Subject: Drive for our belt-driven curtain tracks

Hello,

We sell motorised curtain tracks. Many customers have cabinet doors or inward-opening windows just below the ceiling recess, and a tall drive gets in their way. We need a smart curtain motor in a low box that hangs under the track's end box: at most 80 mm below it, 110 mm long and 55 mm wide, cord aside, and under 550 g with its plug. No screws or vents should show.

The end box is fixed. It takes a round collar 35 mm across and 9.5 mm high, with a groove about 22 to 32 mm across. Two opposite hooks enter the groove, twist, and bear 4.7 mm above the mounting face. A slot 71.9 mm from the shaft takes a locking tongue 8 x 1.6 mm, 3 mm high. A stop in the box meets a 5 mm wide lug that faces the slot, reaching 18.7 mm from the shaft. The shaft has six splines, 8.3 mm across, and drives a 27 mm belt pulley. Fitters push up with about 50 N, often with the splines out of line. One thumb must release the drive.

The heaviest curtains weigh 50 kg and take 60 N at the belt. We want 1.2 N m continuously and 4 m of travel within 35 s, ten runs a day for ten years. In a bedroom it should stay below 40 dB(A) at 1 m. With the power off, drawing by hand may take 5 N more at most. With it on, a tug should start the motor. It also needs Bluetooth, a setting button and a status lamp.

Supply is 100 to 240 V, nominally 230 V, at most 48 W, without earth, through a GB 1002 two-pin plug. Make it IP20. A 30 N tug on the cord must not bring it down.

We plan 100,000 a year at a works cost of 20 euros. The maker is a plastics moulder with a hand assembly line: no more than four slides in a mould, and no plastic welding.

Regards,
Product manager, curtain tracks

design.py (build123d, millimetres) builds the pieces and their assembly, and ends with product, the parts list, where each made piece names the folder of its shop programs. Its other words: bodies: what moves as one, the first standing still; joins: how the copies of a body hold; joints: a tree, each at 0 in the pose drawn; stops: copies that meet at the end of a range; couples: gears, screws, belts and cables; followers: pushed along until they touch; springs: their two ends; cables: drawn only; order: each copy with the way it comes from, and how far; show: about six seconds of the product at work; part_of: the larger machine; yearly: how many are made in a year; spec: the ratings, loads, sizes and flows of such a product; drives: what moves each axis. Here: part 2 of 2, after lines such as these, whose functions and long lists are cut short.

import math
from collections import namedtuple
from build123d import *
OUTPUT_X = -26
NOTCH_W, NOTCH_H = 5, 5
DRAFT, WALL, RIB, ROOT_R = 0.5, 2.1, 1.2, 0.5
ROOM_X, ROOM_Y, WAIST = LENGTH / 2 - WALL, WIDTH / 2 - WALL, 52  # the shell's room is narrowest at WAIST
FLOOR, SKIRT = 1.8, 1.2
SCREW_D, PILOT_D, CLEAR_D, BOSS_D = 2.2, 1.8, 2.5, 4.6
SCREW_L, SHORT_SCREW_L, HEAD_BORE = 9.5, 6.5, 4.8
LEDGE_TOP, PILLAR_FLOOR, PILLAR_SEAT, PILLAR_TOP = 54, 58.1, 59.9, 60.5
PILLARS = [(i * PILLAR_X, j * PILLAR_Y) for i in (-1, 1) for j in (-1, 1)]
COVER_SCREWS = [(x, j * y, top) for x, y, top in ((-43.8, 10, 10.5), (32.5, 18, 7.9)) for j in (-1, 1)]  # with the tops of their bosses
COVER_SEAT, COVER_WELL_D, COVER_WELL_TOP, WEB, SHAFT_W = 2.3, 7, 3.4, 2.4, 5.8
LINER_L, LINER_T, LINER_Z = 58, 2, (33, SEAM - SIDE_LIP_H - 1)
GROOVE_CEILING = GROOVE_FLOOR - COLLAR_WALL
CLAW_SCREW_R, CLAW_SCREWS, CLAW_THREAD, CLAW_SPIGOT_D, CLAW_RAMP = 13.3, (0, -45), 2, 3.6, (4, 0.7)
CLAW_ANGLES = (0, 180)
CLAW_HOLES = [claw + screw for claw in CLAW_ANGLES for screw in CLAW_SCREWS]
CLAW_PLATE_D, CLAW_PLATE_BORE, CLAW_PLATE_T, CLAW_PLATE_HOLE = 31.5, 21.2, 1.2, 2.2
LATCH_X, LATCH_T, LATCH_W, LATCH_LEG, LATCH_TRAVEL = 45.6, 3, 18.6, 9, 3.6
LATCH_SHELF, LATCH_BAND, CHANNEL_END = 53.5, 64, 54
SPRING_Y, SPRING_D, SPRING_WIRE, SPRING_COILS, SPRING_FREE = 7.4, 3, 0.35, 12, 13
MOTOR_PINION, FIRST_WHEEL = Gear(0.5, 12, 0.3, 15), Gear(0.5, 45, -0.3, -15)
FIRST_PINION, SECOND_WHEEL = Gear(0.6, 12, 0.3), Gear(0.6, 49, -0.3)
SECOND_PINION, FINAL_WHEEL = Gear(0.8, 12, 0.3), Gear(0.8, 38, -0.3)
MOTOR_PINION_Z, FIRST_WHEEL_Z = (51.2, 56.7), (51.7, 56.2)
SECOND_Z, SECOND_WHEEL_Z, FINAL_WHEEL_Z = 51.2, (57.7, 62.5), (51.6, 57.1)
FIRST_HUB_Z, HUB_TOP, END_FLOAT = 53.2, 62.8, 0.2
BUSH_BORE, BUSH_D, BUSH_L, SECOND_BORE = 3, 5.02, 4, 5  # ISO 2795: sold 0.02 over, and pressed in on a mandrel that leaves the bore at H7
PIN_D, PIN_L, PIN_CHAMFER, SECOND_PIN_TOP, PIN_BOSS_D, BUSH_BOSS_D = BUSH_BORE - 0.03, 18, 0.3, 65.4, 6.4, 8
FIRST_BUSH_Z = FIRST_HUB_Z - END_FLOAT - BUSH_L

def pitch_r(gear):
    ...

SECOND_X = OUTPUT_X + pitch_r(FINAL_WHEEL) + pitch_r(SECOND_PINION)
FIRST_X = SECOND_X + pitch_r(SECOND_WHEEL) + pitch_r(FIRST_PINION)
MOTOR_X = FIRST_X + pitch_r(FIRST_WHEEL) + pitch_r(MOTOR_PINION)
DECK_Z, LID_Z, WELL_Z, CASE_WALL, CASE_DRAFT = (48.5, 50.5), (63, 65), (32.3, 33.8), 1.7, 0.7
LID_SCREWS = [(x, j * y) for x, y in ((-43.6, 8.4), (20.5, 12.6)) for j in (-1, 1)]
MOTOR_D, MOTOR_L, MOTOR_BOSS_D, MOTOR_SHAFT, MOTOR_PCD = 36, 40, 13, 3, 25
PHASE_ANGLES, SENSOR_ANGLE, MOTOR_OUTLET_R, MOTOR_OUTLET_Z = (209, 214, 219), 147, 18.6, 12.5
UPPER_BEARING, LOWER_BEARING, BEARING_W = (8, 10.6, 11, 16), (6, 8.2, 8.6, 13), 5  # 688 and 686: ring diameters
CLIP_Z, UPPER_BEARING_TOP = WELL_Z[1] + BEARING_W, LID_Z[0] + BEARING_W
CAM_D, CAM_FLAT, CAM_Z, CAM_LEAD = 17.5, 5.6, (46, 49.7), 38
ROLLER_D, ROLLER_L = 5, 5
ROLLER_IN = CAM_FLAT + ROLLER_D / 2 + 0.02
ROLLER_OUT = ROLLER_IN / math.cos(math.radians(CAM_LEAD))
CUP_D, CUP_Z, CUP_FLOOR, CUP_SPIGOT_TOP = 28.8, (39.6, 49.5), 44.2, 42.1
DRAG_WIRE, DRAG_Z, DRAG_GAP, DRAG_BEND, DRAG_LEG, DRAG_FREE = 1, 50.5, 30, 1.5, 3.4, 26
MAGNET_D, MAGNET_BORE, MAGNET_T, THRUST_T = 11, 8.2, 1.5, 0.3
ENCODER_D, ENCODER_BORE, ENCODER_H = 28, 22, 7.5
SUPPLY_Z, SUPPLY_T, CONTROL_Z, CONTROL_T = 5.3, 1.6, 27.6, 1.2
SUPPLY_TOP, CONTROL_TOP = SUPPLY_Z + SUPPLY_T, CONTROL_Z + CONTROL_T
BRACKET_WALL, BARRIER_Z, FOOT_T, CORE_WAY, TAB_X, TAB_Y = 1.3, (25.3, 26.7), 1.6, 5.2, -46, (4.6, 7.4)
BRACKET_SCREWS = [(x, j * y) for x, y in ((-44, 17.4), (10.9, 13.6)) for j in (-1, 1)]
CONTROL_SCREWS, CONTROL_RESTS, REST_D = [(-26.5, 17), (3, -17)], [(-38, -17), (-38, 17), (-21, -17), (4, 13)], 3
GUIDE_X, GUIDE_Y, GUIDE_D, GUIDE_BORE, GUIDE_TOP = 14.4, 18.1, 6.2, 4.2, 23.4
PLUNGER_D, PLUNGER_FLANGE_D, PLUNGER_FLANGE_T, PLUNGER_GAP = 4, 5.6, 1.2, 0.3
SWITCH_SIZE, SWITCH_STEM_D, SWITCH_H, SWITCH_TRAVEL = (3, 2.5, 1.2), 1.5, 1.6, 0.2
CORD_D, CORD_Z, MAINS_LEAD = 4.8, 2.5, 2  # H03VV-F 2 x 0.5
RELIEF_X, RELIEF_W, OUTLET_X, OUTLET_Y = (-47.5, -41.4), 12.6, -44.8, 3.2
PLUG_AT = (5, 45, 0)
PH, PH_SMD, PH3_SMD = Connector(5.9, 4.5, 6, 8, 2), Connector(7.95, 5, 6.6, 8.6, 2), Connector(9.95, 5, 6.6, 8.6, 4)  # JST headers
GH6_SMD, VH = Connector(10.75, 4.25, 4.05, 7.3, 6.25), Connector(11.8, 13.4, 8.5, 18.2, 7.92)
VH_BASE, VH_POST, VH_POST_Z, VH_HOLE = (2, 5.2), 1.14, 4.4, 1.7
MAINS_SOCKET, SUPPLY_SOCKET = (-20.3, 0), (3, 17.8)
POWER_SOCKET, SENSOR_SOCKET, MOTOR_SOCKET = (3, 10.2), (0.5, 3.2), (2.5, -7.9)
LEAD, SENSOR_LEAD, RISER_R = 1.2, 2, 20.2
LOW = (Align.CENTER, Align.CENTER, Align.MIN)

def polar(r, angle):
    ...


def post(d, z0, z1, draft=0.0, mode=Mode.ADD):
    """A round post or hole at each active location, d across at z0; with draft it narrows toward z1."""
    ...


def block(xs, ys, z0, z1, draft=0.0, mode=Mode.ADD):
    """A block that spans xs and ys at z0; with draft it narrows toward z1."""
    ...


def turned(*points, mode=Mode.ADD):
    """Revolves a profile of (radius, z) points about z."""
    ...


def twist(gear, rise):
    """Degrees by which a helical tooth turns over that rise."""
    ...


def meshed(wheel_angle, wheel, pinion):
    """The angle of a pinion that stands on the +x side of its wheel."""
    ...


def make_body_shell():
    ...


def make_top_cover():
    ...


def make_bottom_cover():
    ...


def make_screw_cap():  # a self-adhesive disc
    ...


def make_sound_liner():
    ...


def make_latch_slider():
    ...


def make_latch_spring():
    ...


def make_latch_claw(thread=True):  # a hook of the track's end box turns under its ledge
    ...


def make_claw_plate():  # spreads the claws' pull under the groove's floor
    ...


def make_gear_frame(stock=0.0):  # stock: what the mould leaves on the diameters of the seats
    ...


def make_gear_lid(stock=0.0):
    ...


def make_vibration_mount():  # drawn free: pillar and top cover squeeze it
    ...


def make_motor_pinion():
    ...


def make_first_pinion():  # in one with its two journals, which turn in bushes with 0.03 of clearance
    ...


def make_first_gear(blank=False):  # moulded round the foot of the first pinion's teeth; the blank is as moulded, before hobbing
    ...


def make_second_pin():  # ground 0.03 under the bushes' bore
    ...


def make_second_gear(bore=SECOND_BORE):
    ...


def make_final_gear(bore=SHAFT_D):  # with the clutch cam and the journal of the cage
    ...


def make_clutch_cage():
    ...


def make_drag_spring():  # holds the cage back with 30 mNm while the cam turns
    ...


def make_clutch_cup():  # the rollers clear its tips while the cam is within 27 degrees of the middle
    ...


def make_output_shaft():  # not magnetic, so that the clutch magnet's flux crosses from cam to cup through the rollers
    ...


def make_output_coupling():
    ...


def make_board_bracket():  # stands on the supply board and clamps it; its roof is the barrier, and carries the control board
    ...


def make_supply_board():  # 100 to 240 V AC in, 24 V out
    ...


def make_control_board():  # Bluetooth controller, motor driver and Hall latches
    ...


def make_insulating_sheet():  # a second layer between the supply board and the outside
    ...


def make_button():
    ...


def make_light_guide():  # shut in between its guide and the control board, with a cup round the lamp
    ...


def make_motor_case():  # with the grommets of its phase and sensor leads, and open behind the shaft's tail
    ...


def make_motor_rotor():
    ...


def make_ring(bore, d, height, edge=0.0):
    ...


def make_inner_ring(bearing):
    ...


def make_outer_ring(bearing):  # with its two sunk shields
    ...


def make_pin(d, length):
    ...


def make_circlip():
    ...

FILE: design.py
def make_screw(d, length, head_d, head_h, pointed=False):  # pan head with a cross recess
    tip, point = (0.2, 0.8 * d) if pointed else (0.38 * d, 0.12 * d)
    with BuildPart() as screw:
        turned((0, -length), (tip, -length), (d / 2, point - length), (d / 2, 0), (head_d / 2, 0),
               (head_d / 2, 0.55 * head_h), (0.32 * head_d, head_h), (0, head_h))
        for xs, ys in (((-0.45 * d, 0.45 * d), (-0.1 * d, 0.1 * d)), ((-0.1 * d, 0.1 * d), (-0.45 * d, 0.45 * d))):
            block(xs, ys, 0.4 * head_h, head_h, mode=Mode.SUBTRACT)
    return screw.part


def make_switch_body():  # hangs under the control board
    with BuildPart() as switch:
        Box(*SWITCH_SIZE, align=(Align.CENTER, Align.CENTER, Align.MAX))
        post(SWITCH_STEM_D + 0.1, -SWITCH_SIZE[2], SWITCH_TRAVEL - 0.6, mode=Mode.SUBTRACT)
    return switch.part


def make_switch_stem():
    with BuildPart() as stem:
        post(SWITCH_STEM_D, -SWITCH_H, -0.6)
    return stem.part


def make_socket(kind):  # a shrouded header with its key slot
    with BuildPart() as socket:
        Box(kind.width, kind.length, kind.height, align=LOW)
        block((0.6 - kind.width / 2, kind.width / 2 - 0.6), (-kind.span / 2 - 1.35, kind.span / 2 + 1.35), 1.5, kind.height, mode=Mode.SUBTRACT)
        block((-kind.width / 2, 0), (-0.6, 0.6), 2.5, kind.height, mode=Mode.SUBTRACT)
    return socket.part


def make_lead_plug(kind):  # a crimp housing with its key
    with BuildPart() as plug:
        block((0.6 - kind.width / 2, kind.width / 2 - 0.6), (-kind.span / 2 - 1.38, kind.span / 2 + 1.38), 1.5, kind.mated)
        block((-kind.width / 2, 0), (-0.5, 0.5), 2.8, kind.mated)
        block((-kind.width / 2, kind.width / 2 - 0.6), (-kind.span / 2 - 1.9, kind.span / 2 + 1.9), kind.mated - 1, kind.mated)
    return plug.part


def make_mains_socket():  # a side-entry header without its middle post; its origin lies between the posts' feet
    with BuildPart() as socket:
        block((-VH_BASE[1], -VH_BASE[0]), (-VH.length / 2, VH.length / 2), 0, VH.height)
        with GridLocations(0, VH.span, 1, 2):
            post(VH_POST, -SUPPLY_T - 1.5, VH_POST_Z + VH_POST)
        with BuildSketch(Plane.YZ):
            with Locations((0, VH_POST_Z)), GridLocations(VH.span, 0, 2, 1):
                Rectangle(VH_POST - 0.1, VH_POST)
        extrude(amount=-VH.width)
    return socket.part


def make_mains_lead_plug():  # a crimp housing with its latch
    with BuildPart() as plug:
        block((-VH.mated, -VH_BASE[1]), (-VH.length / 2, VH.length / 2), 0.3, VH.height)
        block((2 - VH.mated, -VH_BASE[0]), (-2, 2), VH.height, VH.height + 1.2)
        with BuildSketch(Plane.YZ):
            with Locations((0, VH_POST_Z)), GridLocations(VH.span, 0, 2, 1):
                Rectangle(VH_POST - 0.1, VH_POST - 0.04)
        extrude(amount=-VH.width - 0.5, mode=Mode.SUBTRACT)
    return plug.part


def make_cord_grommet():  # the right-angle strain relief that is moulded on the cord; a pull on it goes into the shell's end wall
    with BuildPart() as relief:
        block(RELIEF_X, (-RELIEF_W / 2, RELIEF_W / 2), FLOOR, SUPPLY_TOP)
        block((RELIEF_X[0], RELIEF_X[0] + 2), (-NOTCH_W / 2, NOTCH_W / 2), 0, FLOOR)
    return relief.part


def make_mains_plug():  # GB 1002, two flat blades 12.7 apart
    with BuildPart() as plug:
        with BuildSketch(Plane.YZ) as front:
            with Locations((0, 7)):
                RectangleRounded(24, 14, 4)
        with BuildSketch(Plane.YZ.offset(-22)) as back:
            with Locations((0, 7)):
                RectangleRounded(14, 10, 3.5)
        loft()
        extrude(front.sketch, 6)
        with BuildSketch(Plane.YZ.offset(-22)):
            with Locations((0, 7)):
                Circle(4)
        extrude(amount=-12, taper=5)
        for side in (-1, 1):
            block((6, 22), (side * 6.35 - 0.75, side * 6.35 + 0.75), 3.8, 10.2)
    return plug.part


if __name__ == "__main__":
    second_angle = meshed(CAM_LEAD, FINAL_WHEEL, SECOND_PINION)
    first_angle = meshed(second_angle, SECOND_WHEEL, FIRST_PINION)
    motor_angle = meshed(first_angle, FIRST_WHEEL, MOTOR_PINION) - twist(MOTOR_PINION, FIRST_WHEEL_Z[0] - MOTOR_PINION_Z[0])
    output, motor, upside_down = Location((OUTPUT_X, 0, 0)), Location((MOTOR_X, 0, 0)), (180, 0, 0)
    screw, short_screw = (make_screw(SCREW_D, length, 4.2, 1.8, True) for length in (SCREW_L, SHORT_SCREW_L))
    motor_screw, claw_screw = make_screw(3, 6, 5.6, 2.4), make_screw(CLAW_THREAD, 8, 4, 1.6)
    cap, liner, mount, claw, spring = make_screw_cap(), make_sound_liner(), make_vibration_mount(), make_latch_claw(), make_latch_spring()
    roller, bush = make_pin(ROLLER_D, ROLLER_L), make_ring(BUSH_BORE, BUSH_D, BUSH_L, 0.2)
    bushes = [(SECOND_X, SECOND_Z), (SECOND_X, HUB_TOP - BUSH_L), (FIRST_X, FIRST_BUSH_Z), (FIRST_X, LID_Z[0])]
    plate = Location((OUTPUT_X, 0, GROOVE_CEILING - CLAW_PLATE_T))
    assembly = Compound(children=[
        Location() * make_bottom_cover(),  # Bottom cover-1
        Location() * make_body_shell(),  # Body shell-1
        Location() * make_top_cover(),  # Top cover-1
        *[Location((x, y, PILLAR_FLOOR), upside_down) * screw for x, y in PILLARS],  # Housing screw
        *[Location((x, y, COVER_SEAT), upside_down) * short_screw for x, y, _ in COVER_SCREWS],  # Cover screw
        *[Location((x, y, 0)) * cap for x, y, _ in COVER_SCREWS],  # Screw cap
        *[Location((0, side * (ROOM_Y - LINER_T / 2), WAIST), (90 + side * DRAFT, 0, 0)) * liner for side in (-1, 1)],  # Sound liner
        Location() * make_latch_slider(),  # Latch slider-1
        *[Location((LATCH_X, side * SPRING_Y, LATCH_SHELF)) * spring for side in (-1, 1)],  # Latch spring
        *[Location((OUTPUT_X, 0, 0), angle) * claw for angle in CLAW_ANGLES],  # Latch claw
        plate * make_claw_plate(),  # Claw plate-1
        *[plate * Location((*polar(CLAW_SCREW_R, angle), 0), upside_down) * claw_screw for angle in CLAW_HOLES],  # Claw screw
        Location() * make_gear_frame(),  # Gear frame-1
        Location() * make_gear_lid(),  # Gear lid-1
        *[Location((x, y, LID_Z[1])) * screw for x, y in LID_SCREWS],  # Lid screw
        *[Location((x, y, 0)) * mount for x, y in PILLARS],  # Vibration mount
        motor * make_motor_case(),  # Motor case-1
        motor * make_motor_rotor(),  # Motor rotor-1
        *[Location((MOTOR_X, side * MOTOR_PCD / 2, DECK_Z[1])) * motor_screw for side in (-1, 1)],  # Motor screw
        Location((MOTOR_X, 0, 0), motor_angle) * make_motor_pinion(),  # Motor pinion-1
        Location((FIRST_X, 0, 0), first_angle) * make_first_gear(),  # First gear-1
        Location((FIRST_X, 0, 0), first_angle) * make_first_pinion(),  # First pinion-1
        Location((SECOND_X, 0, SECOND_PIN_TOP - PIN_L)) * make_second_pin(),  # Second pin-1
        Location((SECOND_X, 0, 0), second_angle) * make_second_gear(),  # Second gear-1
        *[Location((x, 0, z)) * bush for x, z in bushes],  # Gear bush
        Location((OUTPUT_X, 0, 0), CAM_LEAD) * make_final_gear(),  # Final gear-1
        Location((OUTPUT_X, 0, CAM_Z[0] - MAGNET_T)) * make_ring(MAGNET_BORE, MAGNET_D, MAGNET_T, 0.1),  # Clutch magnet-1
        Location((OUTPUT_X, 0, CUP_FLOOR)) * make_ring(MAGNET_BORE, MAGNET_D, THRUST_T),  # Thrust washer-1
        output * make_clutch_cage(),  # Clutch cage-1
        Location((OUTPUT_X, 0, DRAG_Z)) * make_drag_spring(),  # Drag spring-1
        *[Location((OUTPUT_X + side * ROLLER_OUT, 0, CUP_FLOOR)) * roller for side in (-1, 1)],  # Clutch roller
        output * make_clutch_cup(),  # Clutch cup-1
        Location((OUTPUT_X, 0, CUP_SPIGOT_TOP - ENCODER_H)) * make_ring(ENCODER_BORE, ENCODER_D, ENCODER_H, 0.5),  # Encoder ring-1
        output * make_output_shaft(),  # Output shaft-1
        Location((OUTPUT_X, 0, CLIP_Z)) * make_circlip(),  # Circlip-1
        output * make_output_coupling(),  # Output coupling-1
        Location((OUTPUT_X, 0, WELL_Z[1])) * make_inner_ring(LOWER_BEARING),  # Lower bearing inner-1
        Location((OUTPUT_X, 0, WELL_Z[1])) * make_outer_ring(LOWER_BEARING),  # Lower bearing outer-1
        Location((OUTPUT_X, 0, LID_Z[0])) * make_inner_ring(UPPER_BEARING),  # Upper bearing inner-1
        Location((OUTPUT_X, 0, LID_Z[0])) * make_outer_ring(UPPER_BEARING),  # Upper bearing outer-1
        Location() * make_board_bracket(),  # Board bracket-1
        *[Location((x, y, SUPPLY_TOP + FOOT_T)) * short_screw for x, y in BRACKET_SCREWS],  # Bracket screw
        *[Location((x, y, CONTROL_TOP)) * short_screw for x, y in CONTROL_SCREWS],  # Board screw
        Location((0, 0, SUPPLY_Z)) * make_supply_board(),  # Supply board-1
        Location((0, 0, CONTROL_Z)) * make_control_board(),  # Control board-1
        Location((0, 0, FLOOR)) * make_insulating_sheet(),  # Insulating sheet-1
        Location((GUIDE_X, -GUIDE_Y, CONTROL_Z)) * make_switch_body(),  # Switch body-1
        Location((GUIDE_X, -GUIDE_Y, CONTROL_Z)) * make_switch_stem(),  # Switch stem-1
        Location((GUIDE_X, -GUIDE_Y, 0)) * make_button(),  # Button-1
        Location((GUIDE_X, GUIDE_Y, 0)) * make_light_guide(),  # Light guide-1
        Location((*MAINS_SOCKET, SUPPLY_TOP)) * make_mains_socket(),  # Mains socket-1
        Location((*MAINS_SOCKET, SUPPLY_TOP)) * make_mains_lead_plug(),  # Mains lead plug-1
        Location((*SUPPLY_SOCKET, SUPPLY_TOP), 90) * make_socket(PH),  # Supply socket-1
        Location((*SUPPLY_SOCKET, SUPPLY_TOP), 90) * make_lead_plug(PH),  # Supply lead plug-1
        Location((*POWER_SOCKET, CONTROL_TOP), 90) * make_socket(PH_SMD),  # Control socket-1
        Location((*POWER_SOCKET, CONTROL_TOP), 90) * make_lead_plug(PH_SMD),  # Control lead plug-1
        Location((*MOTOR_SOCKET, CONTROL_TOP)) * make_socket(PH3_SMD),  # Motor socket-1
        Location((*MOTOR_SOCKET, CONTROL_TOP)) * make_lead_plug(PH3_SMD),  # Motor lead plug-1
        Location((*SENSOR_SOCKET, CONTROL_TOP), 90) * make_socket(GH6_SMD),  # Sensor socket-1
        Location((*SENSOR_SOCKET, CONTROL_TOP), 90) * make_lead_plug(GH6_SMD),  # Sensor lead plug-1
        Location() * make_cord_grommet(),  # Cord grommet-1
        Location(PLUG_AT) * make_mains_plug(),  # Mains plug-1
    ])

UP, DOWN, BACK, WHITE = [0, 0, 1], [0, 0, -1], [-1, 0, 0], "#f1f1f1 plastic"
MOTOR = "brushless DC motor 36 x 40, 24 V 18 W, 35 mNm at 4800 rpm, 8 poles, with three Hall latches and a thermal cut-out 110 C"
SWITCH = "tactile switch 3 x 2.5 x 1.6 SMD, 1.6 N"
CONNECTIONS = [("Mains socket-1", "Supply board-1", "Mains lead plug-1"), ("Supply socket-1", "Supply board-1", "Supply lead plug-1"),
               *[(f"{name} socket-1", "Control board-1", f"{name} lead plug-1") for name in ("Control", "Motor", "Sensor")]]


def made(name, material, finish, **more):
    return {name: {"folder": name.lower().replace(" ", "_"), "material": material, "finish": finish, **more}}


def copies(name, count):
    return [f"{name}-{k + 1}" for k in range(count)]


def hinge(name, on, moves, x, z, **more):
    return {"name": name, "type": "hinge", "on": on, "moves": moves, "at": [x, 0, z], "axis": UP, **more}


def put(names, way, travel, **more):
    return {"put": [names] if isinstance(names, str) else names, "from": way, "travel": travel, **more}


def cable(d, colour, *points):
    return {"d": d, "finish": f"{colour} rubber", "through": [["frame", list(at), way] for at, way in points]}


def arch(start, end, z):
    """Half a circle that rises over start and comes down over end, both at z."""
    (x0, y0), (x1, y1) = start, end
    return ((x0, y0, z), UP), (((x0 + x1) / 2, (y0 + y1) / 2, z + math.dist(start, end) / 2), [x1 - x0, y1 - y0, 0]), ((x1, y1, z), DOWN)


def mains_lead(side, colour):
    pin = (MAINS_SOCKET[0] - VH.mated, MAINS_SOCKET[1] + side * VH.span / 2, SUPPLY_TOP + VH_POST_Z)
    return cable(MAINS_LEAD, colour, ((OUTLET_X, side * OUTLET_Y, SUPPLY_TOP), [0.35, side * 0.15, 1]), (pin, [1, 0, 0]))


def supply_lead(side, colour):
    """Straight up through the notches of bracket and control board, and over into its socket."""
    start, end = ((x + side * PH.span / 2, y) for x, y in (SUPPLY_SOCKET, POWER_SOCKET))
    return cable(LEAD, colour, ((*start, SUPPLY_TOP + PH.mated), UP), *arch(start, end, CONTROL_TOP + PH_SMD.mated))


def motor_lead(d, colour, angle, pin, socket):
    """From the motor's rear, up beside it, and over into that pin of a socket on the control board."""
    outlet, riser = ((MOTOR_X + x, y) for x, y in (polar(MOTOR_OUTLET_R, angle), polar(RISER_R, angle)))
    return cable(d, colour, ((*outlet, MOTOR_OUTLET_Z), [*polar(0.5, angle), 1]), ((*riser, MOTOR_OUTLET_Z + 7), UP), *arch(riser, pin, CONTROL_TOP + socket.mated))


product = {
    "name": "Smart curtain motor",
    "yearly": 100000,
    "part_of": "motorised curtain track",
    "pieces": {
        **made("Body shell", "PC-ABS V0", WHITE),
        **made("Top cover", "PC-ABS V0", WHITE),
        **made("Bottom cover", "PC-ABS V0", WHITE),
        **made("Screw cap", "PET", WHITE),
        **made("Sound liner", "foam", "dark grey foam"),
        **made("Latch slider", "acetal (POM)", WHITE),
        **made("Latch spring", "spring steel", "steel"),
        **made("Latch claw", "zinc", "nickel"),
        **made("Claw plate", "steel DC01", "zinc steel"),
        **made("Gear frame", "PA6-GF30", "black plastic"),
        **made("Gear lid", "PA6-GF30", "black plastic"),
        **made("Vibration mount", "silicone", "grey rubber"),
        **made("Motor pinion", "brass C360", "brass"),
        **made("First gear", "acetal (POM)", "#ece6d4 plastic"),
        **made("First pinion", "case-hardening steel 16MnCr5", "steel"),
        **made("Second pin", "bearing steel 100Cr6", "steel"),
        **made("Second gear", "sintered steel", "steel"),
        **made("Final gear", "sintered steel", "steel"),
        **made("Clutch cage", "acetal (POM)", "#ece6d4 plastic"),
        **made("Drag spring", "spring steel", "steel", flexible=True),
        **made("Clutch cup", "sintered steel", "steel"),
        **made("Output shaft", "stainless steel 303", "stainless steel"),
        **made("Output coupling", "stainless steel 420", "stainless steel"),
        **made("Board bracket", "PC-ABS V0", "light grey plastic"),
        **made("Supply board", "FR4", "green"),
        **made("Control board", "FR4", "green"),
        **made("Insulating sheet", "PC V0", "black plastic"),
        **made("Button", "ABS", WHITE),
        **made("Light guide", "PC", "clear"),
        "Motor case": {"bought": MOTOR, "material": "steel", "finish": "zinc steel", "grams": 125,
                       "threads": [{"male": False, "d": 3, "pitch": 0.5, "from": [0, side * MOTOR_PCD / 2, DECK_Z[0]], "to": [0, side * MOTOR_PCD / 2, DECK_Z[0] - 5]} for side in (-1, 1)]},
        "Motor rotor": {"bought": MOTOR, "material": "steel", "finish": "steel", "grams": 35},
        "Clutch roller": {"bought": "hardened cylindrical roller DIN 5402 5 x 5", "material": "steel", "finish": "steel", "grams": 0.8},
        "Clutch magnet": {"bought": "ring magnet NdFeB 11 x 8.2 x 1.5", "material": "steel", "finish": "nickel", "grams": 0.5},
        "Thrust washer": {"bought": "PTFE thrust washer 8.2 x 11 x 0.3", "material": "PTFE", "finish": WHITE, "grams": 0.03},
        "Encoder ring": {"bought": "bonded ferrite ring magnet 28 x 22 x 7.5, 8 poles", "material": "ferrite", "finish": "dark grey plastic", "grams": 6.4},
        "Circlip": {"bought": "DIN6799 5"},
        "Lower bearing inner": {"bought": "BEARING 686"},
        "Lower bearing outer": {"bought": "BEARING 686"},
        "Upper bearing inner": {"bought": "BEARING 688"},
        "Upper bearing outer": {"bought": "BEARING 688"},
        "Housing screw": {"bought": "TAPPING 2.2x9.5"},
        "Lid screw": {"bought": "TAPPING 2.2x9.5"},
        "Cover screw": {"bought": "TAPPING 2.2x6.5"},
        "Bracket screw": {"bought": "TAPPING 2.2x6.5"},
        "Board screw": {"bought": "TAPPING 2.2x6.5"},
        "Motor screw": {"bought": "ISO7045 M3x6"},
        "Claw screw": {"bought": "ISO7045 M2x8"},
        "Switch body": {"bought": SWITCH, "material": "plastic", "finish": "steel", "grams": 0.02},
        "Switch stem": {"bought": SWITCH, "material": "plastic", "finish": "black plastic", "grams": 0.01},
        "Mains socket": {"bought": "connector socket JST S2P3-VH, side entry, 250 V 7 A", "material": "PA6", "finish": WHITE, "grams": 0.8},
        "Mains lead plug": {"bought": "connector JST VHR-3N with crimp terminals for 0.33 to 0.83 mm2", "material": "PA6", "finish": WHITE, "grams": 0.9},
        "Supply socket": {"bought": "connector socket JST B2B-PH-K, 2 A", "material": "PA6", "finish": WHITE, "grams": 0.1},
        "Supply lead plug": {"bought": "connector JST PHR-2 with crimp terminals", "material": "PA6", "finish": WHITE, "grams": 0.1},
        "Control socket": {"bought": "connector socket JST B2B-PH-SM4-TB, 2 A", "material": "PA6", "finish": WHITE, "grams": 0.2},
        "Control lead plug": {"bought": "connector JST PHR-2 with crimp terminals, low-voltage lead", "material": "PA6", "finish": WHITE, "grams": 0.1},
        "Motor socket": {"bought": "connector socket JST B3B-PH-SM4-TB, 2 A", "material": "PA6", "finish": WHITE, "grams": 0.3},
        "Motor lead plug": {"bought": "connector JST PHR-3 with crimp terminals, low-voltage lead", "material": "PA6", "finish": WHITE, "grams": 0.2},
        "Sensor socket": {"bought": "connector socket JST BM06B-GHS-TBT, 1 A", "material": "PA6", "finish": WHITE, "grams": 0.2},
        "Sensor lead plug": {"bought": "connector JST GHR-06V-S with crimp terminals, low-voltage lead", "material": "PA6", "finish": WHITE, "grams": 0.1},
        "Gear bush": {"bought": "oil-filled sintered bronze bush ISO 2795 3 x 5 x 4", "material": "sintered bronze", "finish": "bronze", "grams": 0.3},
        "Cord grommet": {"bought": "right-angle strain relief grommet, moulded on the mains cord", "material": "PVC", "finish": WHITE, "grams": 0.5},
        "Mains plug": {"bought": "mains plug GB 1002 two-pin 250 V 6 A, moulded on the mains cord", "material": "PVC", "finish": WHITE, "grams": 14},
    },
    "bodies": {
        "frame": ["Bottom cover-1"],  # with the gear case, which really gives a few tenths on its silicone mounts
        "rotor": ["Motor rotor-1", "Motor pinion-1"],
        "first gear": ["First gear-1", "First pinion-1"],
        "second gear": ["Second gear-1", *copies("Gear bush", 2)],
        "final gear": ["Final gear-1", "Clutch magnet-1", "Thrust washer-1"],
        "cage": ["Clutch cage-1"],
        "roller 1": ["Clutch roller-1"],
        "roller 2": ["Clutch roller-2"],
        "output": ["Output shaft-1", "Clutch cup-1", "Encoder ring-1", "Circlip-1", "Output coupling-1", "Lower bearing inner-1", "Upper bearing inner-1"],
        "latch": ["Latch slider-1"],
        "button": ["Button-1"],
        "switch stem": ["Switch stem-1"],
    },
    "joins": [
        ["Motor pinion-1", "Motor rotor-1", "press"],
        ["First gear-1", "First pinion-1", "overmould"],
        ["Second pin-1", "Gear frame-1", "press"],
        # The shaft's seats are ground to k5, and drawn at their nominal sizes; the outer rings slide into the case
        ["Lower bearing inner-1", "Output shaft-1", "press"],
        ["Upper bearing inner-1", "Output shaft-1", "press"],
        ["Output coupling-1", "Output shaft-1", "glue"],  # retaining compound; the flats carry the torque
        ["Circlip-1", "Output shaft-1", "snap"],
        ["Encoder ring-1", "Clutch cup-1", "glue"],
        ["Clutch magnet-1", "Final gear-1", "magnet"],
        ["Insulating sheet-1", "Bottom cover-1", "glue"],  # self-adhesive, like the liners and the caps
        ["Supply board-1", "Bottom cover-1", "glue"],  # a bead of silicone on each rib takes up the board's tolerance under the bracket
        *[[screw, "Motor case-1", "glue"] for screw in copies("Motor screw", 2)],  # thread locker
        *[[screw, f"Latch claw-{k // 2 + 1}", "glue"] for k, screw in enumerate(copies("Claw screw", 4))],  # thread locker of a kind that spares PC-ABS
        ["Switch body-1", "Control board-1", "solder"],
        *[[socket, board, "solder"] for socket, board, _ in CONNECTIONS],
        *[[plug, socket, "press"] for socket, _, plug in CONNECTIONS],  # the plugs have a friction lock
        *[[bush, seat, "press"] for bush, seat in zip(copies("Gear bush", 4), ("Second gear-1", "Second gear-1", "Gear frame-1", "Gear lid-1"))],
        *[[cap, "Bottom cover-1", "glue"] for cap in copies("Screw cap", 4)],
        *[[liner, "Body shell-1", "glue"] for liner in copies("Sound liner", 2)],
    ],
    "joints": [
        hinge("drive", "frame", "final gear", OUTPUT_X, sum(FINAL_WHEEL_Z) / 2),
        hinge("second gear", "frame", "second gear", SECOND_X, SECOND_WHEEL_Z[0]),
        hinge("first gear", "frame", "first gear", FIRST_X, FIRST_WHEEL_Z[1]),
        hinge("rotor", "frame", "rotor", MOTOR_X, DECK_Z[0]),
        hinge("clutch", "final gear", "cage", OUTPUT_X, DRAG_Z, range=[0, 2 * CAM_LEAD]),
        *[{"name": f"roller {k}", "type": "slide", "on": "cage", "moves": f"roller {k}", "at": [OUTPUT_X + side * ROLLER_OUT, 0, CUP_FLOOR + ROLLER_L / 2],
           "axis": [side, 0, 0], "range": [ROLLER_IN - ROLLER_OUT, 0]} for k, side in ((1, -1), (2, 1))],
        # The output runs in the case's bearings; it hangs on the cage here because the rollers carry it round
        hinge("hand pull", "cage", "output", OUTPUT_X, sum(CUP_Z) / 2, after={"clutch": CAM_LEAD}),
        {"name": "latch", "type": "slide", "on": "frame", "moves": "latch", "at": [LATCH_X, 0, LATCH_BAND], "axis": DOWN, "range": [0, LATCH_TRAVEL]},
        {"name": "button", "type": "slide", "on": "frame", "moves": "button", "at": [GUIDE_X, -GUIDE_Y, GUIDE_TOP - 2], "axis": UP, "range": [0, PLUNGER_GAP + SWITCH_TRAVEL]},
        {"name": "switch", "type": "slide", "on": "frame", "moves": "switch stem", "at": [GUIDE_X, -GUIDE_Y, CONTROL_Z - 1], "axis": UP, "range": [0, SWITCH_TRAVEL]},
    ],
    "stops": [
        {"joint": "latch", "at": 0, "between": ["Latch slider-1", "Top cover-1"]},
        {"joint": "latch", "at": LATCH_TRAVEL, "between": ["Latch slider-1", "Body shell-1"]},
        {"joint": "button", "at": 0, "between": ["Button-1", "Bottom cover-1"]},
    ],
    "couples": [
        {"follows": "second gear", "drive": "drive", "ratio": -FINAL_WHEEL.teeth / SECOND_PINION.teeth, "between": ["Second gear-1", "Final gear-1"]},
        {"follows": "first gear", "drive": "second gear", "ratio": -SECOND_WHEEL.teeth / FIRST_PINION.teeth, "between": ["First pinion-1", "Second gear-1"]},
        {"follows": "rotor", "drive": "first gear", "ratio": -FIRST_WHEEL.teeth / MOTOR_PINION.teeth, "between": ["Motor pinion-1", "First gear-1"]},
    ],
    "followers": [
        # No spring or weight returns the rollers: the magnet holds them on the cam's flats
        *[{"joint": f"roller {k}", "between": [f"Clutch roller-{k}", "Final gear-1"], "toward": -1} for k in (1, 2)],
        {"joint": "switch", "between": ["Switch stem-1", "Button-1"], "toward": -1},  # returned by the switch's own dome
    ],
    "springs": [{"copy": f"Latch spring-{k}", "from": ["frame", [LATCH_X, side * SPRING_Y, LATCH_SHELF]], "to": ["latch", [LATCH_X, side * SPRING_Y, LATCH_BAND]]} for k, side in ((1, -1), (2, 1))],
    # 35 mNm x 48.5 x 0.75, less the cage's drag, gives over 1.2 Nm at 97 rpm; the driver limits the torque to 1.6 times that.
    # The track bears the curtain: 50 kg ask 0.8 Nm of the drive, and 1 Nm while they speed up.
    "drives": [{"joint": "drive", "by": ["Motor case-1", "Motor rotor-1"], "rated": 1.2, "peak": 1.9, "speed": 585, "brake": False}],
    # Mains, 100 to 240 V AC, 0.4 A at 230 V at the most: plug, white cord, its brown and blue cores, then the fuse of the supply board.
    # 24 V, 1.1 A rated and 1.8 A peak: flyback of the supply board, by the red and black leads to the control board. A suppressor
    # diode there holds it under 34 V when a hand turns the motor, and the controller brakes the motor from 6000 rpm.
    # A Schottky diode at the supply board's outlet keeps what the motor makes out of the flyback's regulator.
    # 3.3 V, 50 mA: buck converter of the control board, for the Bluetooth controller, all Hall latches and the lamp.
    # Motor: 1 A rated, 2 ohm; a DRV8313 three-phase driver chops it to 1.65 A, by the yellow, green and orange leads (AWG 24, 2 A plugs). No holding brake.
    # Grey sensor lead, six wires: the motor's Hall latches count 0.31 degrees of the cam, and so its way back to the middle after a run;
    # its thermal cut-out switches the driver off without the controller.
    # Encoder ring: two Hall latches on the control board, on two inputs, follow the curtain when it is drawn by hand. Button: switch on
    # that board, on one input; it stops the driver. Neither has a cable, and no cable crosses a joint. The plug is the isolator.
    "cables": [
        cable(CORD_D, "white", ((RELIEF_X[0], 0, CORD_Z), BACK), ((-52, 0, CORD_Z), BACK), ((-66, 14, CORD_Z), [0, 1, 0]),
              ((-66, 28, CORD_Z), [0, 1, 0]), ((-49, PLUG_AT[1], 4), [1, 0, 0.15]), ((PLUG_AT[0] - 34, PLUG_AT[1], 7), [1, 0, 0])),
        mains_lead(1, "brown"), mains_lead(-1, "blue"),
        supply_lead(1, "red"), supply_lead(-1, "black"),
        *[motor_lead(LEAD, colour, angle, (MOTOR_SOCKET[0], MOTOR_SOCKET[1] + side * PH3_SMD.span / 2), PH3_SMD)
          for colour, angle, side in zip(("yellow", "green", "orange"), PHASE_ANGLES, (1, 0, -1))],
        motor_lead(SENSOR_LEAD, "grey", SENSOR_ANGLE, SENSOR_SOCKET, GH6_SMD),
    ],
    # The unit is built upside down on its top cover; base and gearbox are built upright, and each holds together when turned over.
    "order": [
        {"put": ["Top cover-1"]},
        put(copies("Latch claw", 2), UP, 10),
        put("Claw plate-1", DOWN, 20),
        put(copies("Claw screw", 4), DOWN, 25),
        put("Latch slider-1", DOWN, 25),
        put(copies("Latch spring", 2), DOWN, 20),
        {"group": "motor", "steps": [{"put": ["Motor case-1", "Motor rotor-1"]}, put("Motor pinion-1", UP, 10)]},  # pressed on with the shaft's tail on an anvil pin
        {"group": "cage", "steps": [{"put": ["Clutch cage-1"]}, put("Drag spring-1", UP, 5)]},
        {"group": "clutch", "steps": [
            {"put": ["Output shaft-1"]},
            put("Final gear-1", DOWN, 30),
            put("Clutch magnet-1", DOWN, 20),
            put("Thrust washer-1", DOWN, 20),
            put("@cage", DOWN, 25),
            put(copies("Clutch roller", 2), DOWN, 20),
            put("Clutch cup-1", DOWN, 25),
            put("Circlip-1", [-1, 0, 0], 20),
            put("Encoder ring-1", DOWN, 15),
            put(["Lower bearing inner-1", "Lower bearing outer-1"], DOWN, 10)]},  # pressed on by its inner ring

        {"group": "first gear", "steps": [{"put": ["First pinion-1"]}, put("First gear-1", DOWN, 10)]},  # the wheel in its mould
        {"group": "second gear", "steps": [{"put": ["Second gear-1"]}, put("Gear bush-1", DOWN, 8), put("Gear bush-2", UP, 8)]},  # flush, on one sizing mandrel
        {"group": "lid", "steps": [{"put": ["Gear lid-1"]}, put("Gear bush-4", DOWN, 8)]},
        {"group": "gearbox", "steps": [
            {"put": ["Gear frame-1"]},
            put(["Gear bush-3", "Second pin-1"], UP, 25),
            put("@motor", DOWN, 30),
            put(copies("Motor screw", 2), UP, 25),
            put("@clutch", UP, 40),
            put("@first gear", UP, 20, lead=-2 * math.pi * pitch_r(FIRST_WHEEL) / math.tan(math.radians(MOTOR_PINION.helix)), at=[FIRST_X, 0, FIRST_WHEEL_Z[0]]),
            put("@second gear", UP, 25),  # all teeth then get their grease, 1.5 g
            put(["Upper bearing inner-1", "Upper bearing outer-1"], UP, 15),  # pressed on by its inner ring, with the shaft's tail on an anvil
            put("@lid", UP, 15),
            put(copies("Lid screw", 4), UP, 20),
            put("Output coupling-1", UP, 10),
            *[put(f"Vibration mount-{k + 1}", [math.copysign(1, x), math.copysign(1, y), 0], 15) for k, (x, y) in enumerate(PILLARS)]]},
        put("@gearbox", DOWN, 35),
        {"group": "shell", "steps": [{"put": ["Body shell-1"]}, *[{"put": [f"Sound liner-{k}"], "path": [[0, -side * 10, 0], [0, 0, 40]]} for k, side in ((1, -1), (2, 1))]]},
        put("@shell", DOWN, 70),
        put(copies("Housing screw", 4), DOWN, 70),
        {"group": "control", "steps": [{"put": ["Control board-1"]}, put(["Switch body-1", "Switch stem-1"], DOWN, 10),
                                       put(["Control socket-1", "Motor socket-1", "Sensor socket-1"], UP, 10)]},
        {"group": "supply", "steps": [{"put": ["Supply board-1"]}, put(["Mains socket-1", "Supply socket-1"], UP, 12), put("Supply lead plug-1", UP, 12)]},
        {"group": "base", "steps": [
            {"put": ["Bottom cover-1"]},
            put(["Button-1", "Light guide-1"], UP, 35),
            put("Insulating sheet-1", UP, 30),
            put("@supply", UP, 30),
            put("Mains lead plug-1", BACK, 30),  # in the open, while the strain relief is still loose
            put(["Cord grommet-1", "Mains plug-1"], UP, 30),
            put("Board bracket-1", UP, 30),
            put(copies("Bracket screw", 4), UP, 30),
            put("@control", UP, 15),
            put(copies("Board screw", 2), UP, 20),
            put("Control lead plug-1", UP, 12),
            # The motor's leads leave at its rear, and reach these sockets while the base is still outside the shell
            put(["Motor lead plug-1", "Sensor lead plug-1"], UP, 12)]},
        put("@base", DOWN, 45),
        put(copies("Cover screw", 4), DOWN, 15),
        put(copies("Screw cap", 4), DOWN, 10),
    ],
    "show": [
        {"move": {"latch": LATCH_TRAVEL}, "seconds": 0.4},
        {"move": {"latch": 0}, "seconds": 0.3},
        {"move": {"button": PLUNGER_GAP + SWITCH_TRAVEL}, "seconds": 0.2},
        {"move": {"button": 0}, "light": True, "seconds": 0.2},
        {"move": {"drive": 1080}, "seconds": 1.85, "steady": True},
        {"move": {"drive": 1080 - CAM_LEAD, "clutch": CAM_LEAD}, "seconds": 0.4},
        {"move": {"hand pull": -180}, "seconds": 1},
        {"move": {"drive": 1080 - 2 * CAM_LEAD, "clutch": 2 * CAM_LEAD}, "seconds": 0.4},
        {"move": {"drive": 180 - 2 * CAM_LEAD}, "seconds": 1.55, "steady": True},
    ],
    "spec": {"grams": 460, "volts": 230, "watts": 48, "ip": 20, "loads": [{"joint": "drive", "newton_metres": 1.2}]},
}
